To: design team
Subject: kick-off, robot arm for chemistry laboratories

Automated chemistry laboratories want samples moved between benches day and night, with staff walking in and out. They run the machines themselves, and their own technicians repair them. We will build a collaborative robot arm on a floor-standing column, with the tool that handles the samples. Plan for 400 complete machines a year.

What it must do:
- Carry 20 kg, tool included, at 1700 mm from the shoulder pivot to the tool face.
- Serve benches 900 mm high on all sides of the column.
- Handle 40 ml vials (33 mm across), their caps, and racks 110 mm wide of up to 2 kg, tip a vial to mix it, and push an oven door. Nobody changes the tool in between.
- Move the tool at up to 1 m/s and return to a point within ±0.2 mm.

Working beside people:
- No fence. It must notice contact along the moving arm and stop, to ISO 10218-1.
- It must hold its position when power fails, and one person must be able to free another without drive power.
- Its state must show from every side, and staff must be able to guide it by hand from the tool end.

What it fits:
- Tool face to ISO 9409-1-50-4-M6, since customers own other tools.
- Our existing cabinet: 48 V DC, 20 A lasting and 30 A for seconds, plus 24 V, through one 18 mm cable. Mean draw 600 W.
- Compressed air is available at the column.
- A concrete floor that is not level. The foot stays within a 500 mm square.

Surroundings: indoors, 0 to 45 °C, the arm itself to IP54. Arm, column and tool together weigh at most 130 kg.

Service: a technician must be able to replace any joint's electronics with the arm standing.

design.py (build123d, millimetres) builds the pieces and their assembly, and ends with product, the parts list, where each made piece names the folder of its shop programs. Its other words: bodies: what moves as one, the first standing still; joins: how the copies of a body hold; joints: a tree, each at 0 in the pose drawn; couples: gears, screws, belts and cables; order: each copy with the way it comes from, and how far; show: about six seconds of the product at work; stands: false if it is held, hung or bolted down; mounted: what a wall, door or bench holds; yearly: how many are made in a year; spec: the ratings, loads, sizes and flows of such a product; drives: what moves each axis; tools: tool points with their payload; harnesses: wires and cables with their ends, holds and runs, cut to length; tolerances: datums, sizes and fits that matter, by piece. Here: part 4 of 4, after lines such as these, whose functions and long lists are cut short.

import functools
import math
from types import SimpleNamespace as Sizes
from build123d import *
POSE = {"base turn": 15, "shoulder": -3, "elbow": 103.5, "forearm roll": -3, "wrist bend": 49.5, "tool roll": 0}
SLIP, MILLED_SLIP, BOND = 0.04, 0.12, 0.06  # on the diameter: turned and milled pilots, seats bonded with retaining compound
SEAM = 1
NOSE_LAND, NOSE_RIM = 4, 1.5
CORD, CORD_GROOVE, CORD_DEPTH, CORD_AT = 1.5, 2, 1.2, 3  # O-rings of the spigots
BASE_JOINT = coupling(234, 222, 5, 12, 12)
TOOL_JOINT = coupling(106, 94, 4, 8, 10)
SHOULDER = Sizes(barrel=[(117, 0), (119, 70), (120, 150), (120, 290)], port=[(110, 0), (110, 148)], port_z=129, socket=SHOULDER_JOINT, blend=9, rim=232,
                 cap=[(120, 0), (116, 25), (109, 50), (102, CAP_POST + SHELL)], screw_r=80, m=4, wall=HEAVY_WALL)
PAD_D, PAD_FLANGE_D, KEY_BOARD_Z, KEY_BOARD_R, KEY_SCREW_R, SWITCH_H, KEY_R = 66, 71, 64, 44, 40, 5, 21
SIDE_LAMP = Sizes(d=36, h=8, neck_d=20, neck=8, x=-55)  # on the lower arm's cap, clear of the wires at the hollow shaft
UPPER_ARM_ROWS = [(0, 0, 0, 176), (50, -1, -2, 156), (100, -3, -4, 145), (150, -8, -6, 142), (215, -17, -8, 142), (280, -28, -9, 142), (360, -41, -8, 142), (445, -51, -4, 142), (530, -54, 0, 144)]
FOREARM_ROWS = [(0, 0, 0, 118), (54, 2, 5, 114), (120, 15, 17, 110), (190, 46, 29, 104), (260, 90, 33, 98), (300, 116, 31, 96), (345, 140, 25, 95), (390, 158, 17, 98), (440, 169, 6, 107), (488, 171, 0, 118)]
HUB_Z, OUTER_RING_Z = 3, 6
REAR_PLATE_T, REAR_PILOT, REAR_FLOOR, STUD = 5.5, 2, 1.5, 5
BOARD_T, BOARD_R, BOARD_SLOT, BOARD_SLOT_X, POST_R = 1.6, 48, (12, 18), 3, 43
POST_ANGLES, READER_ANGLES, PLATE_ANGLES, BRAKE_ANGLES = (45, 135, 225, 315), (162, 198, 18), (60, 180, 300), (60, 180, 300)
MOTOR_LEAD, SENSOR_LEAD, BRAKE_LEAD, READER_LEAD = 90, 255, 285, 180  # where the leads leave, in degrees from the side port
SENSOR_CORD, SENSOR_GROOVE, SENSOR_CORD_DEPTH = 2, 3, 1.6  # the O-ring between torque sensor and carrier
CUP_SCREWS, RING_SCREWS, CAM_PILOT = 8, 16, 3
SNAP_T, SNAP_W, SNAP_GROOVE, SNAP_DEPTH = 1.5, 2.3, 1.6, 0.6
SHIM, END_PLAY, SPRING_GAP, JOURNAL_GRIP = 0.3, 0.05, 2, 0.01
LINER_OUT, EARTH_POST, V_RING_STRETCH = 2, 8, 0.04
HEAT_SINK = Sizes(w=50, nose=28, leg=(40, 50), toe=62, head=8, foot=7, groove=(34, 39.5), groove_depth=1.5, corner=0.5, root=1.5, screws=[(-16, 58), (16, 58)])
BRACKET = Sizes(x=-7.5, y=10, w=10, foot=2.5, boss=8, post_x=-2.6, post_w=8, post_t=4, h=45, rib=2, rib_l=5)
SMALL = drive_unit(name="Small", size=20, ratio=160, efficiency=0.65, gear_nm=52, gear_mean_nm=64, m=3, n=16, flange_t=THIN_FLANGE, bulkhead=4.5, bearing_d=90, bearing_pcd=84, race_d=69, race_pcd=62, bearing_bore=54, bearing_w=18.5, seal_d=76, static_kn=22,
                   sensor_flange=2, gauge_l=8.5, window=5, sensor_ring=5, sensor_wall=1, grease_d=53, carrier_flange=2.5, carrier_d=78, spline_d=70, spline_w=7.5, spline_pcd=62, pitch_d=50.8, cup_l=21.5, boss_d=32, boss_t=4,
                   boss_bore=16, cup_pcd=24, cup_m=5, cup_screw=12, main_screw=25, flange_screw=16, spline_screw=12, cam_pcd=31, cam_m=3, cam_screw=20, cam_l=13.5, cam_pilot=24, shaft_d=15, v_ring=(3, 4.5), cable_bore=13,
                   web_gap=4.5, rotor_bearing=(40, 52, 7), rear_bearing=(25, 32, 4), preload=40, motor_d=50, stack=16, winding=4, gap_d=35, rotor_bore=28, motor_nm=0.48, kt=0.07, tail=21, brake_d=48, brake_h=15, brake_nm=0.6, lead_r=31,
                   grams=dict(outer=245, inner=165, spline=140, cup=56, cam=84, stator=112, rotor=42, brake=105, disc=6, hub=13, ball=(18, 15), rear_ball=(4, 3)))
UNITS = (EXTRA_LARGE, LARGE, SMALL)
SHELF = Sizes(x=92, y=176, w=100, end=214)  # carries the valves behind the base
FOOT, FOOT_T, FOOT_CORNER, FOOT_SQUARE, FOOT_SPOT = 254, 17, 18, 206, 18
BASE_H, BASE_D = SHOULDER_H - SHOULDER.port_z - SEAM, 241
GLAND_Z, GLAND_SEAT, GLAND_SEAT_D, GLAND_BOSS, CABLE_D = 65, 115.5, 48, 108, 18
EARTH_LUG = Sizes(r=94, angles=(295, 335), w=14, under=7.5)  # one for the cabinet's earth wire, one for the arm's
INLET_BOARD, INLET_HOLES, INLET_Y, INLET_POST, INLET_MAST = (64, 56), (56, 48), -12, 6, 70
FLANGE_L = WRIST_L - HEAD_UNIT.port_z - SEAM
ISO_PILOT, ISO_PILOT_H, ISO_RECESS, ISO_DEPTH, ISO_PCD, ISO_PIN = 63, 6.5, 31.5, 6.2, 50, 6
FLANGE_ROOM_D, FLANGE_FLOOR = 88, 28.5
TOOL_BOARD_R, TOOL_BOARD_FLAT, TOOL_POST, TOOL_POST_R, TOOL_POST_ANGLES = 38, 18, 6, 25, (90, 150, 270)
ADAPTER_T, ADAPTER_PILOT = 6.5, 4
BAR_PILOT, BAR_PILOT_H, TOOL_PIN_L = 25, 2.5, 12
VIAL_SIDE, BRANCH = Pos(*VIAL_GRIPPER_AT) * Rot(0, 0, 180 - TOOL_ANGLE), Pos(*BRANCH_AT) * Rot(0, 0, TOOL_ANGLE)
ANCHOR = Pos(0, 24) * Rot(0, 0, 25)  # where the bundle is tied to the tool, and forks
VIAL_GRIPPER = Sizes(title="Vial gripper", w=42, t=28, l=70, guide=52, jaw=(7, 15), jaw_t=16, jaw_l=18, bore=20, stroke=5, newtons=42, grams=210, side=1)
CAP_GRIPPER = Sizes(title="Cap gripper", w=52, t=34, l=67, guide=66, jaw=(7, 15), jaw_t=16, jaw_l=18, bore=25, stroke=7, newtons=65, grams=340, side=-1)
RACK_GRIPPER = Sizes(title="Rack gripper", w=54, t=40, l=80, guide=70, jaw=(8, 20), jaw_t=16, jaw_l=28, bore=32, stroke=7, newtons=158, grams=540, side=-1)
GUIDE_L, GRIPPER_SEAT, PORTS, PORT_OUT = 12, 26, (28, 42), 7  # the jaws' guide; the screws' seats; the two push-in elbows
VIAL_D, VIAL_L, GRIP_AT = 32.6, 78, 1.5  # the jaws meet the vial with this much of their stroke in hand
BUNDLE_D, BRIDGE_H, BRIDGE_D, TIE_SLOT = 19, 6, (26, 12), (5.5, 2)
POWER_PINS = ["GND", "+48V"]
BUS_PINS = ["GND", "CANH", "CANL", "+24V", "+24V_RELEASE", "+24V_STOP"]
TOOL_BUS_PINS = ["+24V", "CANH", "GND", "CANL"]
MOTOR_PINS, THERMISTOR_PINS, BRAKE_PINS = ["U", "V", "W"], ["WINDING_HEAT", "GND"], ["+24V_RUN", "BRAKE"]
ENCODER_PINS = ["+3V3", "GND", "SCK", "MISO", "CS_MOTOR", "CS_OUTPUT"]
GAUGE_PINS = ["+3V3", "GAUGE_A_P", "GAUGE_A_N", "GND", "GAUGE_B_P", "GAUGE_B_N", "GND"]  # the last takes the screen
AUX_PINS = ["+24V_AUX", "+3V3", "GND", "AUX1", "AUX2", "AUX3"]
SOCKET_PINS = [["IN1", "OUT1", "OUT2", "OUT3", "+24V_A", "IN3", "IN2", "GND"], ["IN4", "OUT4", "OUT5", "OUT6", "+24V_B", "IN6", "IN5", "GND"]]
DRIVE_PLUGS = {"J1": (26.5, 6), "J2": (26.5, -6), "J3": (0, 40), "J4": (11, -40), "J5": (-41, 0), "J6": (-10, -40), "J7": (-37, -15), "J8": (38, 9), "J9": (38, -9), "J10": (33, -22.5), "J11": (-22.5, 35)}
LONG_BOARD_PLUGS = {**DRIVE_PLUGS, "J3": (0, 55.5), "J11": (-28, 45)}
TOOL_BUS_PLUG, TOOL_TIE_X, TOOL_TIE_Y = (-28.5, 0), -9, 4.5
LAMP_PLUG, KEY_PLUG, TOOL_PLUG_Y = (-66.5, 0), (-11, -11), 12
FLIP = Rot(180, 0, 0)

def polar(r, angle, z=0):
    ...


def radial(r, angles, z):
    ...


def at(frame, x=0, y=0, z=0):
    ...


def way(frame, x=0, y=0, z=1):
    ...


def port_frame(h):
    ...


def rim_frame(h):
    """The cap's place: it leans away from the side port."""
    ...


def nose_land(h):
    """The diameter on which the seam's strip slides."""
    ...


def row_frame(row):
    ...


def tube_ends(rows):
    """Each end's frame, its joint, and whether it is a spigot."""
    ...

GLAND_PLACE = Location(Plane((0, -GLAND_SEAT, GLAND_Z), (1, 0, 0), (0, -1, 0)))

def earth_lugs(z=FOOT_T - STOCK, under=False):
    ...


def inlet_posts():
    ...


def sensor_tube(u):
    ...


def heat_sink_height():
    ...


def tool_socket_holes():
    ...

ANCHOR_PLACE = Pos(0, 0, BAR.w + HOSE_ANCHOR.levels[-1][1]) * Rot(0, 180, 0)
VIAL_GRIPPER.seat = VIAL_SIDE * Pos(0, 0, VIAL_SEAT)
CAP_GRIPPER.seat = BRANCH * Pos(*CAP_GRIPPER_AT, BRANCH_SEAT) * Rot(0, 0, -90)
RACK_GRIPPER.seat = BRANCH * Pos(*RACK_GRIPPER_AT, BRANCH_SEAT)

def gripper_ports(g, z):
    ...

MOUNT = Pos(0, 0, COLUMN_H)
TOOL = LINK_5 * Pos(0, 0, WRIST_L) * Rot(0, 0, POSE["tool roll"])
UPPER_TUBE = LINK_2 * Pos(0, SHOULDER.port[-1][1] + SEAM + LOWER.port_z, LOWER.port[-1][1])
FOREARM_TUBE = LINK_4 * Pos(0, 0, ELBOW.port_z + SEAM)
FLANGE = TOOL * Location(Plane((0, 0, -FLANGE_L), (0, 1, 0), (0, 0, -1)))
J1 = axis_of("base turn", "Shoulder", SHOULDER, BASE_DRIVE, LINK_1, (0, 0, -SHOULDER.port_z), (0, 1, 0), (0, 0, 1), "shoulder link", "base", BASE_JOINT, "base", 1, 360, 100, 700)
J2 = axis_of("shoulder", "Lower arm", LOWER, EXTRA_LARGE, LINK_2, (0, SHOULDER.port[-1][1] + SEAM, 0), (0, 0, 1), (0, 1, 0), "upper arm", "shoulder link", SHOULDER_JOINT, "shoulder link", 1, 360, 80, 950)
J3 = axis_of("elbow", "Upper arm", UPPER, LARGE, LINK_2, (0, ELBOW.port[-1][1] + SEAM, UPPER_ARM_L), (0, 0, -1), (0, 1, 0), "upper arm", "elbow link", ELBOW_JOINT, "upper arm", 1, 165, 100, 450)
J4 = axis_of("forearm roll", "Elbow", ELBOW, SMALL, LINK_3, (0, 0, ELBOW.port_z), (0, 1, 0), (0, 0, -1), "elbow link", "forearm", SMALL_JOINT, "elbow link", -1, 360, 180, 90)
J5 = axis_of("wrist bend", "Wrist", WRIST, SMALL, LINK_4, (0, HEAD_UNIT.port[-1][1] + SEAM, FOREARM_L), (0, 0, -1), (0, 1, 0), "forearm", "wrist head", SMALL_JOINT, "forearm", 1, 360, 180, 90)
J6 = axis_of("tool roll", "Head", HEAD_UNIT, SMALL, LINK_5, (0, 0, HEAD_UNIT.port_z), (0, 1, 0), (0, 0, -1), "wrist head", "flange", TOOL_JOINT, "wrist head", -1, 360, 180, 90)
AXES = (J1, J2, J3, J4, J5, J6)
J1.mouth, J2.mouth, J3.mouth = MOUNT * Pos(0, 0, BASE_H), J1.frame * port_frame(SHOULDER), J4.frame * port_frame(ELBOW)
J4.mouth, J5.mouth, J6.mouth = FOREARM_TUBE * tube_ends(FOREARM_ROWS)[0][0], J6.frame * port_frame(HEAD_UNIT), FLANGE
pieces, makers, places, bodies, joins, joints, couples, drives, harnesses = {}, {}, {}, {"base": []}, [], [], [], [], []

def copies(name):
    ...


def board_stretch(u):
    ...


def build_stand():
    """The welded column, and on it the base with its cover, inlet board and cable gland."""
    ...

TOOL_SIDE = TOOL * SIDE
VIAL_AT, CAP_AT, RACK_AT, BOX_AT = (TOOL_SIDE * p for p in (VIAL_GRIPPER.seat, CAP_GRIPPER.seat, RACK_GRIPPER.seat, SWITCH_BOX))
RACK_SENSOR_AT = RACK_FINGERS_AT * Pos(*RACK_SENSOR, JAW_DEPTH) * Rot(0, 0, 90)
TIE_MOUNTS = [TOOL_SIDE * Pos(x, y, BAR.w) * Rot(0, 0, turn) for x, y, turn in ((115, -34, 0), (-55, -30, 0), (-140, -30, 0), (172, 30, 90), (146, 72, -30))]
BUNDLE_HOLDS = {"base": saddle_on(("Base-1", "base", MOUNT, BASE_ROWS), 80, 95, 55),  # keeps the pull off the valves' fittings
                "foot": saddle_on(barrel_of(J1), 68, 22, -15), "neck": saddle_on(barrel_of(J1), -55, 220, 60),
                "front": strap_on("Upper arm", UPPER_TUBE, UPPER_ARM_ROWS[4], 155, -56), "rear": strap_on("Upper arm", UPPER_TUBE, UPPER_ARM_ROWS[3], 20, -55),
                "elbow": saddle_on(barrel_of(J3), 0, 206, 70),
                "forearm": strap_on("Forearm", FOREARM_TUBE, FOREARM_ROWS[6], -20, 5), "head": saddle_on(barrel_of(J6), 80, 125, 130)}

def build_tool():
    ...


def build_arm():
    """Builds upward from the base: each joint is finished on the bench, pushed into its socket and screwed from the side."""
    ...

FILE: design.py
def close_fits():
    """The seats, pilots and bonding gaps, which are held closer than the general tolerance. The first of each piece is its datum; `true`: the zone of a seat's axis."""
    def seat(d, z, size, true=0, frame=Location()):
        return {"at": at(frame, 0, d / 2, z), "size": size, "ra": 0.8, **({"position": true} if true else {})}

    def face(r, z, band, angle=0):
        return {"at": list(polar(r, angle, z)), "place": band}

    def socket(c, frame):
        return [seat(c.bore, -CORD_AT, "H8", frame=frame)]

    def spigot(c, slip, frame):
        return [seat(c.bore - slip, -CORD_AT - CORD_GROOVE, "h8", frame=frame), seat(c.bore - 2 * CORD_DEPTH, -CORD_AT, "h9", frame=frame)]

    sheets = {f"{j.title} housing": ([j.u.bearing_d / 2 - 1, 0, j.u.z_seat], [seat(j.u.bearing_d, j.u.z_sensor, "H7"), seat(nose_land(j.h), NOSE_LAND / 2, "h9", 0.1), *socket(j.h.socket, port_frame(j.h))]) for j in AXES}
    sheets["Base"] = [FOOT / 2 - 5, 0, 0], socket(BASE_JOINT, Pos(0, 0, BASE_H))
    for name, rows in (("Upper arm tube", UPPER_ARM_ROWS), ("Forearm tube", FOREARM_ROWS)):
        foot, first, _ = tube_ends(rows)[0]
        sheets[name] = at(foot, first.bore / 2 + 2), [f for frame, c, male in tube_ends(rows) for f in (spigot(c, MILLED_SLIP, frame) if male else socket(c, frame))]
    for j in AXES:
        sheets[j.flange_name] = [j.u.boss_d / 2 + 4, 0, -SEAM], [seat(j.u.boss_d, -SEAM - 2, "H7"), *spigot(j.c, MILLED_SLIP if j.u.deep else SLIP, Pos(0, 0, -SEAM))]
    for u in UNITS:
        (bore, od, width), (rear_bore, rear_od, _), aside = u.rotor_bearing, u.rear_bearing, Rot(0, 0, 180)
        sheets[f"{u.name} stator carrier"] = [u.bearing_d / 2 - 1, 0, u.z_carrier], [
            seat(u.carrier_bore, u.z_carrier + 1, "JS6"), seat(od, u.z_bearing + width / 2, "H6", 0.02), seat(u.motor_d + BOND, u.z_stack + 3, "H6", 0.03, aside),
            face(od / 2 - 1, u.z_shoulder, 0.05), face((od + SNAP_DEPTH) / 2, u.z_clip - END_PLAY, 0.05), face(u.plate_pcd / 2, u.z_plate, 0.1)]
        sheets[f"{u.name} torque sensor"] = [u.bearing_d / 2 - 1, 0, u.z_sensor], [
            seat(u.seal_d, u.z_sensor - 1, "js5"), seat(u.spline_d, u.z_spline + 1, "JS6", 0.01), seat(u.carrier_bore, u.z_carrier + 1, "js5", 0.01),
            seat(sensor_tube(u)[0], u.z_cord, "H9"), seat(u.carrier_bore - 2 * SENSOR_CORD_DEPTH, u.z_cord, "h9")]
        sheets[f"{u.name} output hub"] = [u.bearing_bore / 2 + 1, 0, HUB_Z], [
            seat(u.bearing_bore, HUB_Z + 1, "js6"), seat(u.boss_bore, HUB_Z, "H6", 0.025), seat(u.boss_d - SLIP, -SEAM - 1, "h7"), face(u.cup_pcd / 2, u.z_cup, 0.05, 180 / CUP_SCREWS)]
        sheets[f"{u.name} output shaft"] = [u.boss_bore / 2 + 1, 0, -SEAM - 3], [seat(u.boss_bore - BOND / 2, HUB_Z, "js6"), seat(u.shaft_d - SLIP / 2, u.z_output_ring + 2, "h8")]
        sheets[f"{u.name} rotor shaft"] = [bore / 2 + 1, 0, u.z_shoulder], [
            seat(bore + JOURNAL_GRIP, u.z_bearing + width / 2, "js5"), seat(rear_bore + JOURNAL_GRIP, u.z_rear_bearing + 2, "js5", 0.01), seat(u.cam_pilot, u.z_cam - 1, "js5", 0.01),
            seat(u.rotor_bore - BOND, u.z_stack + 3, "h7"), seat(u.tail - BOND, u.z_brake_hub + 4, "h7"), seat(u.motor_ring_seat - SLIP / 2, u.z_motor_ring + 2, "h7"),
            face((bore - SNAP_DEPTH) / 2, u.z_bearing - SNAP_GROOVE, 0.05), face(rear_bore / 2 + 0.5, u.z_rear_bearing, 0.1), *(face((u.flats - MILLED_SLIP) / 2, u.z_brake_hub + 4, 0.03, a) for a in (0, 180))]
        sheets[f"{u.name} rear plate"] = [u.motor_d / 2 + 2, 0, u.z_plate], [
            seat(u.motor_d + BOND, u.z_plate - 0.5, "js6"), seat(rear_od, u.z_rear_bearing + 2, "H6", 0.025), face(rear_od / 2 - 1, u.z_spring + SPRING_GAP, 0.05)]
    sheets["Heat sink"] = [0, HEAT_SINK.leg[1], 0], [face(sum(HEAT_SINK.leg) / 2, heat_sink_height(), 0.1, 90)]
    z = -FLANGE_L
    sheets["Tool flange"] = [0, ISO_PCD / 2, z], [seat(ISO_RECESS, z + 3, "H7"), seat(ISO_PILOT, z + 3, "h8"), seat(ISO_PIN, z + 3, "H7", 0.05, Pos(ISO_PCD / 2, 0)), *socket(TOOL_JOINT, Location())]
    sheets["Tool adapter"] = [-ISO_PCD / 2, 0, 0], [seat(ISO_RECESS - SLIP, -2, "h7"), seat(BAR_PILOT - SLIP, ADAPTER_T + 1, "h7")]
    return {name: {"general": "ISO 2768-mK", "datums": [datum, features[0]["at"]], "features": features} for name, (datum, features) in sheets.items()}


order = build_stand() + build_arm() + build_tool()
tolerances = close_fits()

# ================================================================ wiring
# Rails, from the controller's cabinet (left out) through the cabinet cable, the inlet board and the bus that runs from drive board to drive board:
#   +48V          20 A lasting, limited to 30 A for the seconds of a lift, on AWG12 and XT60 (J8 in, J9 out), 20 A slow fuse in the cabinet: the six motor bridges.
#                 The three wrist joints take it from a 10 A fuse on the elbow's board (J10), on XT30 and AWG16, the last on AWG18. Shoulder and elbow, lifting 20 kg at the tool's limit of 1 m/s, draw 22 A.
#                 The cabinet charges the link capacitors through a resistor first. Its braking chopper (on at 53 V, 2.7 ohms, 1 kW for 5 s) lies on the arm's side of the contactors, so it works during a stop too.
#   +24V          4 A, fused at 4 A in the cabinet, AWG20 all the way. Fused branches: logic 0.35 A and lamps 0.2 A on each drive board; two tool sockets 1.5 A and their outputs 0.5 A.
#   +24V_STOP     2 A, fused at 3 A in the cabinet. On each drive board it alone feeds the +12V of the gate drivers; through a diode, a 0.75 A fuse and the monitor's switch it feeds the brake.
#   The stop buttons open the cabinet's two contactors, each with a pole in +48V and one in +24V_STOP: motors, gate drivers and brake coils go dead whatever the boards do.
#   +24V_RELEASE  0.5 A, fused at 1 A, live only while the cabinet's release button is held; a battery keeps it and +24V up without mains. It passes no contactor, and reaches only the brakes,
#                 through a second diode. The board of the chosen axis opens its brake, and shuts it again above 10 degrees a second: one person frees another by hand, without drive power.
#   PE            a wire as thick as the supply beside it, on ring terminals: to a lug in the base, from a second lug to a stud of the first drive unit, and from stud to stud on to the tool flange.
#   CANH and CANL are two fine wires twisted together, without a jacket, which end in 120 ohms on the tool board.
# In each joint: motor, three-phase bridge, J3; the winding's thermistor, J11, and another at the bridge (the torque is cut back from 100 C, the arm stops at 115 C);
# brake (shut by its springs, held open at half its voltage by pulses), a switch on each side with read-back, J4; both encoders, SPI, J5;
# torque sensor, two bridges, each with its own 24-bit converter and processor, J6.
# At full speed the windings make a crest of 40 V (base), 43 V (shoulder), 39 V (elbow) and 41 V (wrist) between two leads.
# Base, shoulder, elbow and wrist take 28, 28, 16 and 4.8 A rms at their rated torques, and 36, 39, 26 and 8.7 A at their peaks.
# J7 serves the light ring in the shoulder, the side lamp in the lower arm's cap and the keys in the head. The three grippers' switches reach the tool board through the first flange socket, the rack sensor through the second;
# the cabinet drives the valves, whose springs keep the grippers shut without current.
COLOURS = {"+48V": "red", "+24V": "orange", "+24V_STOP": "yellow", "+24V_RELEASE": "violet", "+3V3": "red", "GND": "black", "PE": "green-yellow", "CANH": "white", "CANL": "blue"}
SIGNAL_COLOURS = ("brown", "grey", "violet", "yellow", "green", "pink", "white", "blue")
TIE_Z, LOW_TIE_Z, POST_TIE_R = BOARD_T + BRACKET.h - 5, BOARD_T + 16, POST_R + 7
MOTOR_AMPS, WRIST_AMPS, AUX_AMPS, STOP_AMPS, RELEASE_AMPS, SOCKET_AMPS = 20, 10, 4, 2, 0.5, 1.5
LAST_AMPS = 6  # of the tool roll alone
GAUGE = {MOTOR_AMPS: 12, WRIST_AMPS: 16, LAST_AMPS: 18, 0: 20}
ALIKE, GENDERED = "both bus sockets are wired alike", "pins on the inlet, sockets on the outlet"


def plug(board, ref, **more):
    return {"board": board, "ref": ref, **more}


def lead(copy, frame, pitch):
    """The root of a unit's own wires: they leave along the frame's z, side by side along its x."""
    return {"on": copy, "by": "lead", "at": at(frame), "out": way(frame), "row": way(frame, 1, 0, 0), "pitch": pitch}


def pin_to_pin(nets, gauge, amps):
    """Wires from end a to end b; gauge and amps hold for all, or are given by net."""
    of = lambda value, net: value[net] if isinstance(value, dict) else value
    return [[net, f"a.{pin}", f"b.{pin}", f"AWG{of(gauge, net)} PTFE flex {COLOURS.get(net, SIGNAL_COLOURS[pin - 1])}", of(amps, net)] for pin, net in enumerate(nets, 1) if net]


def harness(name, after, ends, runs, holds=None, **conductors):
    harnesses.append({"name": name, **({"after": after} if after else {}), "ends": ends, "holds": holds or {}, "runs": runs, **conductors})


def inside(j, r, angle, z):
    return at(j.frame, *polar(r, angle, z))


def outside_plate(u):
    return max(POST_R + 4, u.sleeve / 2 + 6.5) + 5


def wire_joint(j):
    u, F, r, top = j.u, j.frame, outside_plate(j.u), j.u.z_board
    sideways = lambda d, angle, z: F * radial(d / 2, [angle], z)[0] * Rot(0, 0, 90)
    gauge, lengths = {"Extra large": (14, (90, 100, 60, 135)), "Large": (16, (85, 90, 60, 105)), "Small": (22, (85, 100, 60, 70))}[u.name]
    phases = pin_to_pin(MOTOR_PINS, gauge, round(u.rated / u.nm_an_amp / 2, 1))  # two wires and two contacts share each phase
    phases += [[net, root, f"b.{pin}", *rest] for pin, (net, root, _, *rest) in enumerate(phases, 4)]
    phases += [[net, f"a.{3 + pin}", f"heat.{pin}", "AWG28 PTFE flex white", 0.01] for pin, net in enumerate(THERMISTOR_PINS, 1)]
    last, edge = f"@{j.name} board", max(BOARD_R + board_stretch(u), r - 4)
    laid = {"motor": j.stator, "torque sensor": f"@{j.name} gear"}  # before the rear plate shuts the notch; threaded as the gear goes in
    leads = [("motor", lead(j.stator, sideways(u.motor_d - 4, MOTOR_LEAD, (u.z_stack + u.stack + u.z_plate - REAR_PILOT) / 2), 2.2), "J3", phases, MOTOR_LEAD,
              [(r - 3, u.z_plate - 5), (edge + 7, u.z_brake + 8), (edge + 7, top + 26), (edge + 1, top + 40)]),
             ("brake", lead(j.brake, sideways(u.brake_d, BRAKE_LEAD, u.z_brake + 6), 1.5), "J4", pin_to_pin(BRAKE_PINS, 26, 0.4), BRAKE_LEAD, [(46, u.z_brake + 7), (54, top - 8), (54, top + 10), (48, top + 19)]),
             ("encoders", lead(j.reader, sideways(2 * POST_R + 6, READER_LEAD, u.z_reader + BOARD_T + 1.5), 1), "J5", pin_to_pin(ENCODER_PINS, 28, 0.1), READER_LEAD, [(55, top - 2), (55, top + 10), (48, top + 18)]),
             ("torque sensor", lead(j.gauges, F * Rot(0, 0, SENSOR_LEAD) * Pos(u.spline_pcd / 2, 0, u.z_gauge + 2.5) * Rot(0, 0, 90), 0.7), "J6", None, SENSOR_LEAD,
              [(u.spline_pcd / 2, u.z_spline), (u.spline_pcd / 2, u.z_cam - 1), (u.lead_r, u.z_web + 4), (r, u.z_plate - 6), (r + 3, top + 10), (49, top + 26)])]
    for (name, root, ref, wires, angle, path), length in zip(leads, lengths):
        ends = {"a": root, "b": plug(j.board, ref, after=last, fitted_in_place=name == "torque sensor")}
        run = ["a", length, *(inside(j, radius, angle, z) for radius, z in path), "b"]
        holds, conductors = {}, {"wires": wires}
        runs = [run]
        if name == "motor":
            ends["heat"] = plug(j.board, "J11", after=last)
            holds = {"fork": {"at": inside(j, edge + 7, angle, top + 2), "along": way(F)}}
            x, y = (DRIVE_PLUGS if u is SMALL else LONG_BOARD_PLUGS)["J11"]
            runs = [[*run[:4], "fork", 65, *run[4:]], ["fork", 60, at(F, 0.7 * x, y + 6, top + 24), "heat"]]
        if name == "torque sensor":  # screened, sealed into the sensor's ring and the carrier's web, and glued to the rear plate's rim
            holds = {"rim": {"by": "glue", "on": j.plate, "at": inside(j, r - 3.5, angle, u.z_plate + REAR_PLATE_T / 2), "along": way(F), "after": j.plate}}
            runs = [[*run[:5], "rim", u.brake_h + 90, *run[6:]]]
            cores = [[net, str(pin), str(pin), SIGNAL_COLOURS[pin], 0.01] for pin, net in enumerate(GAUGE_PINS[:-1], 1)]
            conductors = {"cables": [{"kind": "6x0.05 screened PTFE cable", "d": 2, "from": "a", "to": "b", "cores": cores}]}
        harness(f"{j.title} {name}", laid.get(name, last), ends, runs, holds, **conductors)


def plug_top(j, ref):
    """The height at which a bus plug's wires turn over."""
    return j.u.z_board + (30 if ref in ("J1", "J2") else 34 if j.u is SMALL or ref == "J10" else 46)


def earth_ring(j, post, heading):
    """The thick earth wires take the narrow M3 ring for 2.6 to 6.6 mm2, JST 5.5-S3."""
    return {"on": j.earths[post], "by": "ring M3", **({} if j.u is SMALL else {"mm2": 5.5}), "at": inside(j, POST_R, post, j.u.z_board + BOARD_T + EARTH_POST), "out": way(j.frame, *polar(1, heading)), "row": way(j.frame)}


def shaft_way(j, ref):
    """From a bus plug and an earth stud over to the bracket's tie, then down the lined hollow shaft, where the loose wires twist."""
    (x, y), u = DRIVE_PLUGS[ref], j.u
    top, (post, heading, rise) = u.z_board + TIE_Z, (POST_ANGLES[2], 45, 225) if u is SMALL else (POST_ANGLES[1], 275, 165)
    return Sizes(tie={"tie": j.bracket, "at": at(j.frame, 0 if u is SMALL else 1, 0, top), "along": way(j.frame)}, to_tie=[at(j.frame, x, y, top), at(j.frame, x / 2, y / 2, top + 11)],
                 onward=[at(j.frame, z=u.z_cam), at(j.frame, z=u.z_shaft_nose - u.liner_nose + 4)], ring=earth_ring(j, post, heading), earth=[inside(j, 23, rise, top - 10), inside(j, 11, rise, top + 11)])


def port_way(j, ref):
    """From a bus plug and an earth stud over the board's edge to a tie on the stud's standoff, then toward the side port."""
    side, u = 1 if j.u is SMALL else -1, j.u
    angle, r, edge = side * POST_ANGLES[0], outside_plate(u) + 4, BOARD_R + 9
    over = (46, side * 35) if side * DRIVE_PLUGS[ref][1] > 0 else (52, side * 12)
    return Sizes(tie={"tie": j.posts[0 if side > 0 else -1], "at": inside(j, POST_TIE_R, angle, u.z_board - 17), "along": way(j.frame * Rot(0, 0, angle), 0, side, 1)},
                 to_tie=[inside(j, *over, plug_top(j, ref) + 4), inside(j, edge, side * 58, u.z_board + 10)], onward=[inside(j, r, side * 24, u.z_board - 30), at(j.frame * port_frame(j.h), z=-16)],
                 ring=earth_ring(j, angle % 360, side * 110), earth=[inside(j, edge, side * 68, u.z_board)])


def board_way(j, ref):
    """In the narrow wrist housings no hand reaches a standoff: the wires are tied behind the bracket's post, and go over the board's edge to the side port."""
    top = j.u.z_board
    return Sizes(tie={"tie": j.bracket, "at": at(j.frame, BRACKET.post_x - BRACKET.post_t - 5.5, 0, top + LOW_TIE_Z), "along": way(j.frame, 0, 1, 0.45)},
                 to_tie=[at(j.frame, DRIVE_PLUGS[ref][0] - 10, 18, plug_top(j, ref)), at(j.frame, 0, 24, top + 28)],
                 onward=[at(j.frame, 5, -28, top + 20), inside(j, 55, -32, top + 8), inside(j, 57, -22, top - 28), at(j.frame * port_frame(j.h), z=-16)],
                 ring=earth_ring(j, POST_ANGLES[0], 200), earth=[at(j.frame, 0, 20, top + 22)])


def bus_amps(motor_amps):
    return {"+48V": motor_amps, "+24V": AUX_AMPS, "+24V_STOP": STOP_AMPS, "+24V_RELEASE": RELEASE_AMPS, "GND": AUX_AMPS + STOP_AMPS, "CANH": 0.05, "CANL": 0.05}


def bus_wires(motor_amps, pins=BUS_PINS, fused=False):
    """The power pair, the earth wire, the control wires and the data pair. Each plug is slim enough to pass the lined shaft that its harness runs through."""
    amps, thick = bus_amps(motor_amps), f"AWG{GAUGE[motor_amps]} PTFE flex"
    power = [[f"{net}_WRIST>{net}" if fused and net != "GND" else net, f"power a.{pin}", f"power b.{pin}", f"{thick} {COLOURS[net]}", motor_amps] for pin, net in enumerate(POWER_PINS, 1) if motor_amps]
    control = [[net, f"a.{BUS_PINS.index(net) + 1}", f"b.{pin}", f"{'AWG26 PTFE flex twisted' if 'CAN' in net else 'AWG20 PTFE flex'} {COLOURS[net]}", amps[net]] for pin, net in enumerate(pins, 1)]
    return [*power, ["PE", "earth a.1", "earth b.1", f"{thick} {COLOURS['PE']}", 0], *control]


def wire_bus(first, second, leave, enter, lengths, between, motor_amps, cover=None):
    refs = {"a": "J2", "power a": "J10" if first is J3 else "J9", "earth a": "J2", "b": "J1", "power b": "J8", "earth b": "J1"}
    a, b = leave(first, "J2"), enter(second, "J1")
    middle = ["out", lengths[0], *a.onward[:1 if enter is shaft_way else None], *between, *b.onward[::-1], "in"]
    ends, runs = {}, [{"via": middle, "cover": cover} if cover else middle]
    for (end, ref), length in zip(refs.items(), lengths[1:]):
        j, route, tie = (first, leave(first, ref), "out") if end.endswith("a") else (second, enter(second, ref), "in")
        ends[end] = route.ring if "earth" in end else plug(j.board, ref, keyed=GENDERED if "power" in end else ALIKE)
        runs.append([end, length, *(route.earth if "earth" in end else route.to_tie), tie])
    harness(f"Bus to {second.name}", f"@{second.name} unit", ends, runs, {"out": a.tie, "in": b.tie}, wires=bus_wires(motor_amps, fused=first is J3))

def wire_arm():
    for j in AXES:
        wire_joint(j)
    gland, amps = MOUNT * GLAND_PLACE, bus_amps(MOTOR_AMPS)
    lines = [(net, f"b.{pin}", 0.5, amps[net]) for pin, net in enumerate(BUS_PINS, 1)] + [(net, f"power b.{pin}", 6, MOTOR_AMPS) for pin, net in enumerate(POWER_PINS, 1)] + [("PE", "earth.1", 6, 0)]
    lugs = [{"on": "Base-1", "by": "ring M5", "at": at(MOUNT * lug), "out": way(MOUNT, *polar(-1, angle)), "row": [0, 0, 1]} for lug, angle in zip(earth_lugs(), EARTH_LUG.angles)]
    harness("Cabinet cable", "Cable gland-1",
            {"a": {"by": "open", "at": [110, -330, CABLE_D / 2 + 1], "out": [0, 1, 0]}, "strip": {"by": "strip", "at": at(gland, z=-16), "along": way(gland)},
             "b": plug("Inlet board-1", "J1", keyed=ALIKE), "power b": plug("Inlet board-1", "J8", out=[0, -1, 0]), "earth": lugs[0]},
            [["a", 925, [100, -230, 80], [55, -225, 480], [15, -235, 660], "gland", 28, "strip", 145, at(MOUNT, 10, -55, 100), "b"], ["strip", 135, at(MOUNT, -40, -62, 55), at(MOUNT, -30, -80, 25), "power b"],
             ["strip", 105, at(MOUNT, 15, -55, 45), "earth"]],
            {"gland": {"by": "Cable gland-1", "at": at(gland, z=12), "along": way(gland)}},
            cables=[{"kind": "9x0.5 screened hybrid robot cable with twisted pair", "d": CABLE_D, "from": "a", "to": "strip",
                     "cores": [[net, str(k), str(k), f"{COLOURS[net]} {mm2} mm2", load] for k, (net, _, mm2, load) in enumerate(lines, 1)]}],
            wires=[[net, f"strip.{k}", pin, f"{mm2} mm2 PTFE flex {COLOURS[net]}", load] for k, (net, pin, mm2, load) in enumerate(lines, 1)])
    up = shaft_way(J1, "J1")
    later, (x, y) = {"after": "@base turn unit"}, inlet_posts()[-1]
    mast = {"tie": f"Standoff M3x{INLET_MAST}-1", "at": at(MOUNT, x + POST_R - POST_TIE_R, y, INLET_MAST + 6), "along": [0, 0, 1]}
    harness("Bus to base turn", "@foot", {"a": plug("Inlet board-1", "J2", keyed=ALIKE), "power a": plug("Inlet board-1", "J9", keyed=GENDERED), "earth a": lugs[1],
                                          "b": plug(J1.board, "J1", keyed=ALIKE, **later), "power b": plug(J1.board, "J8", keyed=GENDERED, **later), "earth b": {**up.ring, **later}},
            [["out", 375, *up.onward[::-1], "in"], ["a", 55, "out"], ["power a", 60, "out"], ["earth a", 110, at(MOUNT, 45, -15, 25), "out"],
             ["b", 70, *up.to_tie, "in"], ["power b", 70, *shaft_way(J1, "J8").to_tie, "in"], ["earth b", 80, *up.earth, "in"]], {"out": mast, "in": {**up.tie, **later}}, wires=bus_wires(MOTOR_AMPS))
    wire_bus(J1, J2, port_way, shaft_way, (428, 105, 120, 55, 70, 70, 80), [], MOTOR_AMPS)
    wire_bus(J2, J3, port_way, port_way, (845, 105, 120, 55, 130, 140, 55), [at(UPPER_TUBE * row_frame(row)) for row in UPPER_ARM_ROWS[2:-1:2]], MOTOR_AMPS, "braid")
    wire_bus(J3, J4, shaft_way, port_way, (315, 70, 75, 80, 105, 105, 55), [], WRIST_AMPS)
    wire_bus(J4, J5, shaft_way, board_way, (905, 70, 75, 70, 75, 85, 55), [at(FOREARM_TUBE * row_frame(row)) for row in FOREARM_ROWS[1:-1:2]], WRIST_AMPS)
    wire_bus(J5, J6, shaft_way, board_way, (365, 70, 75, 70, 75, 85, 55), [], LAST_AMPS)
    down, later, top = shaft_way(J6, "J2"), {"after": "@flange unit"}, TOOL_POST + BOARD_T - FLANGE_FLOOR
    on_board = {"tie": "Tool board-1", "at": at(FLANGE, TOOL_TIE_X, 0, top + 2.5), "along": way(FLANGE, 1, 0, 0)}  # through two holes
    ring = {"on": J6.flange_earth, "by": "ring M3", "at": at(FLANGE, *polar(TOOL_POST_R, TOOL_POST_ANGLES[-1], top + EARTH_POST)), "out": way(FLANGE, -1, 0.3, 0), "row": way(FLANGE)}
    harness("Bus to flange", J6.flange_earth, {"a": plug(J6.board, "J2", keyed=ALIKE, **later), "earth a": {**down.ring, **later}, "b": plug("Tool board-1", "J1", out=way(FLANGE, 1, 0, 0)), "earth b": ring},
            [["a", 70, *down.to_tie, "out"], ["earth a", 70, *down.earth, "out"], ["out", 210, *down.onward, "in"], ["b", 18, "in"], ["earth b", 35, at(FLANGE, -20, -10, top + 6), "in"]],
            {"out": {**down.tie, **later}, "in": on_board}, wires=bus_wires(0, TOOL_BUS_PINS))
    for k, (hole, nets) in enumerate(zip(tool_socket_holes(), SOCKET_PINS), 1):
        harness(f"Tool socket {k}", "Tool board-1", {"a": lead(f"Tool socket-{k}", FLANGE * hole.place * Pos(0, 0, -8) * FLIP * Rot(0, 0, 90), 0.9), "b": plug("Tool board-1", f"J{k + 1}", keyed="each lead reaches only its own socket", fitted_in_place=True)},
                [["a", 23, "b"]], wires=pin_to_pin(nets, 26, {net: SOCKET_AMPS if net.startswith(("+24V", "GND")) else 0.05 for net in nets}))
    for name, j, unused, spot, z, length in (("Lamps", J1, "+3V3", LAMP_PLUG, SHOULDER.cap[-1][1], 190), ("Keys", J6, "+24V_AUX", KEY_PLUG, KEY_BOARD_Z, 150)):
        rim = j.frame * rim_frame(j.h)
        harness(name, "Flange band-1", {"a": plug(j.board, "J7"), "b": plug(j.extra, "J1")}, [["a", length, at(j.frame, *DRIVE_PLUGS["J7"], j.u.z_board + 28), at(rim, -25, 32, z / 2 - 5), at(rim, *spot, z - 20), "b"]],
                wires=pin_to_pin([net if net != unused else None for net in AUX_PINS], 28, 0.1))
    rim, s = J2.frame * rim_frame(J2.h), SIDE_LAMP
    root = lead(J2.extra, rim * Pos(s.x, 0, J2.h.cap[-1][1] - s.neck) * FLIP, 1)
    harness("Side lamp", "Flange band-1", {"a": plug(J2.board, "J7"), "b": root}, [["a", 170, at(J2.frame, *DRIVE_PLUGS["J7"], J2.u.z_board + 28), at(rim, -25, 32, 25), at(rim, s.x, 0, 30), "b"]],
            wires=[[net, pin, f"b.{k}", *rest] for k, (net, pin, _, *rest) in enumerate(pin_to_pin([net if net != "+3V3" else None for net in AUX_PINS], 28, 0.1), 1)])


ARM_RUNS = [
    ["valves", 105, "base"],
    ["base", 1200, [0, 138, 828], [-10, 200, 840], [-60, 340, 800], [-120, 460, 790], [-195, 490, 780], [-230, 420, 785], [-185, 250, 840], [-150, 115, 885], "foot"],
    ["foot", 522, [-135, 0, 950], [-130, 55, 1040], [-105, 100, 1100], [-45, 125, 1135], [15, 135, 1130], "neck"],
    ["neck", 1200, [120, 80, 1000], [135, 80, 870], [125, 130, 790], [100, 190, 850], [90, 180, 1050], [45, 145, 1200], [-45, 150, 1325], "front"],
    ["front", 330, [-170, 190, 1415], [-205, 255, 1380], [-185, 290, 1320], "rear"],
    ["rear", 450, [-115, 290, 1650], "elbow"],
    ["elbow", 1500, [-175, 480, 1745], [-235, 600, 1660], [-220, 620, 1435], [-105, 540, 1325], [60, 440, 1315], [210, 360, 1390], [290, 300, 1525], "forearm"],
    ["forearm", 930, [335, 300, 1860], [300, 420, 1930], [340, 500, 1950], [400, 440, 1920], [430, 320, 1870], [485, 250, 1810], "head"],
    ["head", 670, [645, 60, 1660], [685, -90, 1655], [740, -150, 1645], [735, -40, 1635], "fork"]]  # stands out in front of the head to follow the tool's roll


def hose_end(frame, g):
    first, second = gripper_ports(g, g.t)
    return {"on": f"{g.title} body-1", "by": "fitting", "at": at(frame, *(first.position + second.position) / 2), "out": way(frame), "row": way(frame, 0, 1, 0), "pitch": PORTS[1] - PORTS[0]}


def wire_tool():
    """Six air hoses run outside the arm from the valves to the grippers; the tool's switches meet in the box on its branch.

    The bundle is tied to the base, the shoulder, the upper arm, the forearm, the head and the tool. Between them it hangs in five service loops,
    each long enough to wind once round its joint either way, so the hoses follow the whole range of every axis.
    """
    side, branch = functools.partial(at, TOOL_SIDE), functools.partial(at, TOOL_SIDE * BRANCH)
    valves = MOUNT * Pos(SHELF.x, SHELF.y)
    grippers = {"vial": (VIAL_AT, VIAL_GRIPPER), "cap": (CAP_AT, CAP_GRIPPER), "rack": (RACK_AT, RACK_GRIPPER)}
    tie = lambda k, d: {"tie": f"Cable tie mount-{k}", "at": at(TIE_MOUNTS[k - 1], z=5.3 + d / 2), "along": way(TIE_MOUNTS[k - 1], 1, 0, 0)}
    holds = {"fork": {"tie": "Hose anchor-1", "at": at(TOOL_SIDE * ANCHOR, z=ANCHOR_PLACE.position.Z + BUNDLE_D / 2 + 0.5), "along": way(TOOL_SIDE * ANCHOR, 0, -1, 0)},
             "bar 1": tie(1, 16), "bar 2": tie(2, 11), "bar 3": tie(3, 11), "riser": tie(4, 11), "branch": {"at": side(140, -33, 74), "along": way(TOOL_SIDE, 1, 0.15, 0)}}
    holds.update({name: {"tie": f"{name.title()} {s.kind}-1", "at": at(s.frame, 0, s.r + BRIDGE_H + BUNDLE_D / 2 + 0.5), "along": way(s.frame * Rot(0, s.swivel, 0), 1, 0, 0)} for name, s in BUNDLE_HOLDS.items()})
    wrapped = lambda *via: {"via": list(via), "cover": "grey spiral" if via[0] == "forearm" else "spiral"}
    harness("Air hoses", None, {"valves": {"on": "Valve block-1", "by": "fitting", "at": at(valves, z=46), "out": [0, 0, 1], "row": [1, 0, 0], "pitch": 9}, **{name: hose_end(*g) for name, g in grippers.items()}},
            [*(wrapped(*via) for via in ARM_RUNS),
             wrapped("fork", 145, side(50, -22, 80), "bar 1", 25, "branch"), ["fork", 105, side(-12, -18, 80), "bar 2", 87, "bar 3", 175, side(-205, -30, 78), side(-235, -70, 84), "vial"],
             ["branch", 285, branch(30, 0, 80), branch(115, 6, 80), branch(144, 45, 82), "cap"], ["branch", 74, "riser", 90, side(178, 75, 88), "rack"]], holds,
            cables=[{"kind": "PU hose 6x4 black", "d": 6, "from": "valves", "to": name} for name in grippers for _ in range(2)])
    for name, x, cable in (("Air supply", -26, {"kind": "PU hose 8x5 black", "d": 8}), ("Valve cable", 26, {"kind": "4x0.25 cable", "d": 4.5, "amps": 0.2})):
        harness(name, None, {"a": {"by": "open", "at": at(valves, x, 90, -30), "out": [0, 0, 1]}, "b": {"on": "Valve block-1", "by": "lead" if "amps" in cable else "fitting", "at": at(valves, x, 25, 18), "out": [0, 1, 0]}},
                [["a", 95, "b"]], cables=[{**cable, "from": "a", "to": "b"}])

    def to_box(name, root, path, inlet, out, cores=3, nets=(), holds=None, colour="black"):
        box = {"on": "Switch box-1", "by": "mould", "at": at(BOX_AT, *inlet), "out": way(BOX_AT, *out)}
        harness(name, None, {"a": root, "b": box}, [["a", *path, "b"]], holds,
                cables=[{"kind": f"{cores}x0.14 robot cable {colour}", "d": 3 if cores == 3 else 4.5, "from": "a", "to": "b", **({"cores": nets} if nets else {"amps": 0.1})}])

    def switch(frame, g, end=-1):
        return lead(f"{g.title} body-1", frame * Pos(5 * g.side, PORTS[0] + 11 * end, g.t + 1.5) * Rot(-90 * end, 0, 0), 1)

    to_box("Vial switch", switch(*grippers["vial"]), [640, side(-200, -66, 66), side(-198, -40, 66), side(-185, -28, 44), side(-140, -27, 38), side(190, -27, 38), branch(35, -14, 48)], (-10, -21, 16), (0, -1, 0))
    to_box("Cap switch", switch(*grippers["cap"]), [46], (23, -2, 10), (1, 0, 0))
    to_box("Rack switch", switch(*grippers["rack"], 1), [200, branch(66, 165, 60), side(148, 160, 68), side(120, 140, 70), side(118, 102, 69), "tie", 85, side(185, 62, 64)], (-23, 8, 16), (-1, 0, 0), holds={"tie": tie(5, 3)}, colour="white")
    to_box("Rack sensor", lead("Rack sensor-1", RACK_SENSOR_AT * Pos(0, 4, 3) * Rot(-90, 0, 0), 1), [300, branch(125, 255, 54), branch(90, 185, 58), branch(88, 110, 58)], (6, 21, 14), (0, 1, 0), 4)
    trunks = (((5, 8, 1, 7, 6), [320, side(60, 18, -85), side(170, 32, -55), branch(64, 42, -5)], (4, 0, 0)),
              ((5, 8, 1), [355, side(60, 26, -75), side(165, 38, -45), branch(56, 42, -5)], (-4, 0, 0)))
    for k, (hole, nets, (pins, path, inlet)) in enumerate(zip(tool_socket_holes(), SOCKET_PINS, trunks), 1):
        socket = FLANGE * hole.place
        to_box(f"Tool cable {k}", {"on": f"Tool socket-{k}", "by": "M8 8", "at": at(socket, z=4), "out": way(socket), "row": way(socket, 1, 0, 0), "keyed": "numbered sleeves"}, path, inlet, (0, 0, -1), len(pins),
               [[nets[pin - 1], str(pin), str(core), SIGNAL_COLOURS[core - 1], 0.1] for core, pin in enumerate(pins, 1)])


wire_arm()
wire_tool()

if __name__ == "__main__":
    assembly = Compound(children=[
        *copies("Floor plate"),  # Floor plate
        *copies("Column tube"),  # Column tube
        *copies("Top plate"),  # Top plate
        *copies("Base"),  # Base
        *copies("Base cover"),  # Base cover
        *copies("Inlet board"),  # Inlet board
        *copies("Upper arm tube"),  # Upper arm tube
        *copies("Forearm tube"),  # Forearm tube
        *copies("Tool flange"),  # Tool flange
        *copies("Tool board"),  # Tool board
        *copies("Shoulder housing"),  # Shoulder housing
        *copies("Extra large output hub"),  # Extra large output hub
        *copies("Extra large output shaft"),  # Extra large output shaft
        *copies("Extra large torque sensor"),  # Extra large torque sensor
        *copies("Base output flange"),  # Base output flange
        *copies("Extra large grease sleeve"),  # Extra large grease sleeve
        *copies("Extra large cable liner"),  # Extra large cable liner
        *copies("Extra large stator carrier"),  # Extra large stator carrier
        *copies("Extra large rotor shaft"),  # Extra large rotor shaft
        *copies("Extra large rear plate"),  # Extra large rear plate
        *copies("Drive board"),  # Drive board
        *copies("Cable bracket"),  # Cable bracket
        *copies("Heat sink"),  # Heat sink
        *copies("Thermal pad"),  # Thermal pad
        *copies("Base band"),  # Base band
        *copies("Lower arm housing"),  # Lower arm housing
        *copies("Extra large output flange"),  # Extra large output flange
        *copies("Shoulder band"),  # Shoulder band
        *copies("Arm foot band"),  # Arm foot band
        *copies("Upper arm housing"),  # Upper arm housing
        *copies("Large output hub"),  # Large output hub
        *copies("Large output shaft"),  # Large output shaft
        *copies("Large torque sensor"),  # Large torque sensor
        *copies("Large output flange"),  # Large output flange
        *copies("Large grease sleeve"),  # Large grease sleeve
        *copies("Large cable liner"),  # Large cable liner
        *copies("Large stator carrier"),  # Large stator carrier
        *copies("Large rotor shaft"),  # Large rotor shaft
        *copies("Large rear plate"),  # Large rear plate
        *copies("Arm head band"),  # Arm head band
        *copies("Elbow housing"),  # Elbow housing
        *copies("Small output hub"),  # Small output hub
        *copies("Small output shaft"),  # Small output shaft
        *copies("Small torque sensor"),  # Small torque sensor
        *copies("Small output flange"),  # Small output flange
        *copies("Small grease sleeve"),  # Small grease sleeve
        *copies("Small cable liner"),  # Small cable liner
        *copies("Small stator carrier"),  # Small stator carrier
        *copies("Small rotor shaft"),  # Small rotor shaft
        *copies("Small rear plate"),  # Small rear plate
        *copies("Wrist drive board"),  # Wrist drive board
        *copies("Elbow band"),  # Elbow band
        *copies("Forearm band"),  # Forearm band
        *copies("Wrist housing"),  # Wrist housing
        *copies("Forearm head band"),  # Forearm head band
        *copies("Head housing"),  # Head housing
        *copies("Tool output flange"),  # Tool output flange
        *copies("Wrist band"),  # Wrist band
        *copies("Flange band"),  # Flange band
        *copies("Shoulder cap gasket"),  # Shoulder cap gasket
        *copies("Shoulder cap"),  # Shoulder cap
        *copies("Light ring gasket"),  # Light ring gasket
        *copies("Light ring"),  # Light ring
        *copies("Top cover"),  # Top cover
        *copies("Lamp board"),  # Lamp board
        *copies("Lower arm cap gasket"),  # Lower arm cap gasket
        *copies("Lower arm cap"),  # Lower arm cap
        *copies("Upper arm cap gasket"),  # Upper arm cap gasket
        *copies("Upper arm cap"),  # Upper arm cap
        *copies("Elbow cap gasket"),  # Elbow cap gasket
        *copies("Elbow cap"),  # Elbow cap
        *copies("Wrist cap gasket"),  # Wrist cap gasket
        *copies("Wrist cap"),  # Wrist cap
        *copies("Head cap gasket"),  # Head cap gasket
        *copies("Head cap"),  # Head cap
        *copies("Key board"),  # Key board
        *copies("Key pad"),  # Key pad
        *copies("Tool adapter"),  # Tool adapter
        *copies("Tool bar"),  # Tool bar
        *copies("Vial bracket"),  # Vial bracket
        *copies("Branch bracket"),  # Branch bracket
        *copies("Hose anchor"),  # Hose anchor
        *copies("Vial finger"),  # Vial finger
        *copies("Finger pad"),  # Finger pad
        *copies("Finger"),  # Finger
        *copies("Hook finger"),  # Hook finger
        *copies("Rack pad"),  # Rack pad
        *copies("Heel finger"),  # Heel finger
        *copies("Base pin"),  # Base pin
        *copies("Diamond pin"),  # Diamond pin
        *copies("Cable gland"),  # Cable gland
        *copies("Standoff M3x6"),  # Standoff M3x6
        *copies("Nut M3"),  # Nut M3
        *copies("Cap screw M3x6, nylon patch"),  # Cap screw M3x6, nylon patch
        *copies("Standoff M3x70"),  # Standoff M3x70
        *copies("Cap screw M3x8, nylon patch"),  # Cap screw M3x8, nylon patch
        *copies("Joint screw M8x25 12.9, thread lock"),  # Joint screw M8x25 12.9, thread lock
        *copies("Cap screw M5x8, nylon patch"),  # Cap screw M5x8, nylon patch
        *copies("Standoff M3x8"),  # Standoff M3x8
        *copies("Tool socket"),  # Tool socket
        *copies("Extra large crossed roller bearing outer ring"),  # Extra large crossed roller bearing outer ring
        *copies("Extra large crossed roller bearing inner ring"),  # Extra large crossed roller bearing inner ring
        *copies("Extra large lip seal"),  # Extra large lip seal
        *copies("Base flexspline"),  # Base flexspline
        *copies("Extra large strain gauge bridge"),  # Extra large strain gauge bridge
        *copies("Base circular spline"),  # Base circular spline
        *copies("O-ring 154x2"),  # O-ring 154x2
        *copies("Large V-ring seal"),  # Large V-ring seal
        *copies("Joint screw M12x25 12.9, thread lock"),  # Joint screw M12x25 12.9, thread lock
        *copies("Joint screw M8x30 12.9, thread lock"),  # Joint screw M8x30 12.9, thread lock
        *copies("Extra large motor stator"),  # Extra large motor stator
        *copies("Extra large motor rotor"),  # Extra large motor rotor
        *copies("Base wave generator"),  # Base wave generator
        *copies("Extra large rotor bearing outer ring"),  # Extra large rotor bearing outer ring
        *copies("Extra large rotor bearing inner ring"),  # Extra large rotor bearing inner ring
        *copies("Large rear bearing outer ring"),  # Large rear bearing outer ring
        *copies("Large rear bearing inner ring"),  # Large rear bearing inner ring
        *copies("Extra large shaft circlip"),  # Extra large shaft circlip
        *copies("Extra large bearing shim"),  # Extra large bearing shim
        *copies("Extra large circlip"),  # Extra large circlip
        *copies("Large wave spring"),  # Large wave spring
        *copies("Dowel"),  # Dowel
        *copies("Joint screw M5x30 12.9, thread lock"),  # Joint screw M5x30 12.9, thread lock
        *copies("Extra large brake"),  # Extra large brake
        *copies("Extra large brake disc"),  # Extra large brake disc
        *copies("Extra large brake hub"),  # Extra large brake hub
        *copies("Large motor encoder ring"),  # Large motor encoder ring
        *copies("Large output encoder ring"),  # Large output encoder ring
        *copies("Set screw M3x4, thread lock"),  # Set screw M3x4, thread lock
        *copies("Encoder reader"),  # Encoder reader
        *copies("Standoff M3x55"),  # Standoff M3x55
        *copies("Joint screw M6x45 12.9, thread lock"),  # Joint screw M6x45 12.9, thread lock
        *copies("Joint screw M6x30 12.9, thread lock"),  # Joint screw M6x30 12.9, thread lock
        *copies("O-ring 217x1.5"),  # O-ring 217x1.5
        *copies("Cap screw M3x12, nylon patch"),  # Cap screw M3x12, nylon patch
        *copies("Joint screw M3x35 12.9, thread lock"),  # Joint screw M3x35 12.9, thread lock
        *copies("Standoff M3x38"),  # Standoff M3x38
        *copies("Tapping screw"),  # Tapping screw
        *copies("Link screw M5x12, thread lock"),  # Link screw M5x12, thread lock
        *copies("Seam seal 234"),  # Seam seal 234
        *copies("Extra large flexspline"),  # Extra large flexspline
        *copies("Extra large circular spline"),  # Extra large circular spline
        *copies("Extra large wave generator"),  # Extra large wave generator
        *copies("O-ring 203x1.5"),  # O-ring 203x1.5
        *copies("Seam seal 220"),  # Seam seal 220
        *copies("O-ring 159x1.5"),  # O-ring 159x1.5
        *copies("O-ring 128x1.5"),  # O-ring 128x1.5
        *copies("Large crossed roller bearing outer ring"),  # Large crossed roller bearing outer ring
        *copies("Large crossed roller bearing inner ring"),  # Large crossed roller bearing inner ring
        *copies("Large lip seal"),  # Large lip seal
        *copies("Large flexspline"),  # Large flexspline
        *copies("Large strain gauge bridge"),  # Large strain gauge bridge
        *copies("Large circular spline"),  # Large circular spline
        *copies("O-ring 110x2"),  # O-ring 110x2
        *copies("Joint screw M8x20 12.9, thread lock"),  # Joint screw M8x20 12.9, thread lock
        *copies("Joint screw M5x20 12.9, thread lock"),  # Joint screw M5x20 12.9, thread lock
        *copies("Large motor stator"),  # Large motor stator
        *copies("Large motor rotor"),  # Large motor rotor
        *copies("Large wave generator"),  # Large wave generator
        *copies("Large rotor bearing outer ring"),  # Large rotor bearing outer ring
        *copies("Large rotor bearing inner ring"),  # Large rotor bearing inner ring
        *copies("Large shaft circlip"),  # Large shaft circlip
        *copies("Large bearing shim"),  # Large bearing shim
        *copies("Large circlip"),  # Large circlip
        *copies("Joint screw M4x25 12.9, thread lock"),  # Joint screw M4x25 12.9, thread lock
        *copies("Large brake"),  # Large brake
        *copies("Large brake disc"),  # Large brake disc
        *copies("Large brake hub"),  # Large brake hub
        *copies("Standoff M3x45"),  # Standoff M3x45
        *copies("Joint screw M5x40 12.9, thread lock"),  # Joint screw M5x40 12.9, thread lock
        *copies("O-ring 150x1.5"),  # O-ring 150x1.5
        *copies("Joint screw M3x25 12.9, thread lock"),  # Joint screw M3x25 12.9, thread lock
        *copies("Standoff M3x28"),  # Standoff M3x28
        *copies("Small crossed roller bearing outer ring"),  # Small crossed roller bearing outer ring
        *copies("Small crossed roller bearing inner ring"),  # Small crossed roller bearing inner ring
        *copies("Small lip seal"),  # Small lip seal
        *copies("Small flexspline"),  # Small flexspline
        *copies("Small strain gauge bridge"),  # Small strain gauge bridge
        *copies("Small circular spline"),  # Small circular spline
        *copies("O-ring 70x2"),  # O-ring 70x2
        *copies("Small V-ring seal"),  # Small V-ring seal
        *copies("Joint screw M5x12 12.9, thread lock"),  # Joint screw M5x12 12.9, thread lock
        *copies("Joint screw M3x12 12.9, thread lock"),  # Joint screw M3x12 12.9, thread lock
        *copies("Small motor stator"),  # Small motor stator
        *copies("Small motor rotor"),  # Small motor rotor
        *copies("Small wave generator"),  # Small wave generator
        *copies("Small rotor bearing outer ring"),  # Small rotor bearing outer ring
        *copies("Small rotor bearing inner ring"),  # Small rotor bearing inner ring
        *copies("Small rear bearing outer ring"),  # Small rear bearing outer ring
        *copies("Small rear bearing inner ring"),  # Small rear bearing inner ring
        *copies("Small shaft circlip"),  # Small shaft circlip
        *copies("Small bearing shim"),  # Small bearing shim
        *copies("Small circlip"),  # Small circlip
        *copies("Small wave spring"),  # Small wave spring
        *copies("Joint screw M3x20 12.9, thread lock"),  # Joint screw M3x20 12.9, thread lock
        *copies("Small brake"),  # Small brake
        *copies("Small brake disc"),  # Small brake disc
        *copies("Small brake hub"),  # Small brake hub
        *copies("Small motor encoder ring"),  # Small motor encoder ring
        *copies("Small output encoder ring"),  # Small output encoder ring
        *copies("Standoff M3x40"),  # Standoff M3x40
        *copies("Joint screw M3x16 12.9, thread lock"),  # Joint screw M3x16 12.9, thread lock
        *copies("O-ring 102x1.5"),  # O-ring 102x1.5
        *copies("Standoff M3x23"),  # Standoff M3x23
        *copies("Seam seal 166"),  # Seam seal 166
        *copies("Link screw M4x10, thread lock"),  # Link screw M4x10, thread lock
        *copies("Seam seal 118"),  # Seam seal 118
        *copies("O-ring 90x1.5"),  # O-ring 90x1.5
        *copies("Seam seal 106"),  # Seam seal 106
        *copies("Standoff M4x65"),  # Standoff M4x65
        *copies("Seal screw M4x12, nylon patch"),  # Seal screw M4x12, nylon patch
        *copies("Side lamp"),  # Side lamp
        *copies("Seal screw M3x10, nylon patch"),  # Seal screw M3x10, nylon patch
        *copies("Tool pin"),  # Tool pin
        *copies("Switch box"),  # Switch box
        *copies("Cable tie mount"),  # Cable tie mount
        *copies("Cap screw M6x16, nylon patch"),  # Cap screw M6x16, nylon patch
        *copies("Diamond dowel"),  # Diamond dowel
        *copies("Cap screw M4x12, nylon patch"),  # Cap screw M4x12, nylon patch
        *copies("Cap screw M4x35, nylon patch"),  # Cap screw M4x35, nylon patch
        *copies("Vial gripper body"),  # Vial gripper body
        *copies("Vial gripper jaw"),  # Vial gripper jaw
        *copies("Vial gripper pinion"),  # Vial gripper pinion
        *copies("Cap gripper body"),  # Cap gripper body
        *copies("Cap gripper jaw"),  # Cap gripper jaw
        *copies("Cap gripper pinion"),  # Cap gripper pinion
        *copies("Rack gripper body"),  # Rack gripper body
        *copies("Rack gripper jaw"),  # Rack gripper jaw
        *copies("Rack gripper pinion"),  # Rack gripper pinion
        *copies("Rack sensor"),  # Rack sensor
        *copies("Vial"),  # Vial
        *copies("Valve block"),  # Valve block
        *copies("Cap screw M4x16, nylon patch"),  # Cap screw M4x16, nylon patch
        *copies("Base saddle"),  # Base saddle
        *copies("Foot saddle"),  # Foot saddle
        *copies("Neck saddle"),  # Neck saddle
        *copies("Front strap"),  # Front strap
        *copies("Rear strap"),  # Rear strap
        *copies("Elbow saddle"),  # Elbow saddle
        *copies("Forearm strap"),  # Forearm strap
        *copies("Head saddle"),  # Head saddle
    ])

product = {
    "name": "Six-axis collaborative robot arm, 1700 mm, 20 kg, on a laboratory column with a three-gripper tool",
    "yearly": 400,
    "pieces": pieces,
    "bodies": bodies,
    "joins": joins,
    "joints": joints,
    "couples": couples,
    "drives": drives,
    "tools": [{"on": "Tool flange-1", "at": at(TOOL), "payload_kg": 20}],  # the tool's own mass counts against the payload
    "harnesses": harnesses,
    "tolerances": tolerances,
    "order": order,
    "stands": False,
    "mounted": ["Floor plate-1"],
    "show": [{"move": {"base turn": -60, "shoulder": 30, "elbow": -10, "wrist bend": -20}, "seconds": 1},
             {"move": {"vial jaw": VIAL_GRIPPER.stroke - GRIP_AT}, "seconds": 0.3},
             {"move": {"vial jaw": 0}, "seconds": 0.3},
             {"move": {"base turn": 10, "shoulder": -15, "elbow": -20, "forearm roll": -90, "wrist bend": 10}, "seconds": 1.2},
             {"move": {"base turn": 70, "shoulder": 45, "elbow": -45, "forearm roll": -POSE["forearm roll"], "wrist bend": -90, "tool roll": 180, "rack jaw": RACK_GRIPPER.stroke, "cap jaw": CAP_GRIPPER.stroke}, "seconds": 1.6},
             {"move": {"rack jaw": 0, "cap jaw": 0}, "seconds": 0.3},
             {"move": dict.fromkeys(POSE, 0), "seconds": 1.6}],
    "spec": {"grams": 116500, "volts": 48, "watts": 600, "ip": 54, "celsius": [0, 45], "mates": [["Tool flange-1", "PCD 50"]]},
}
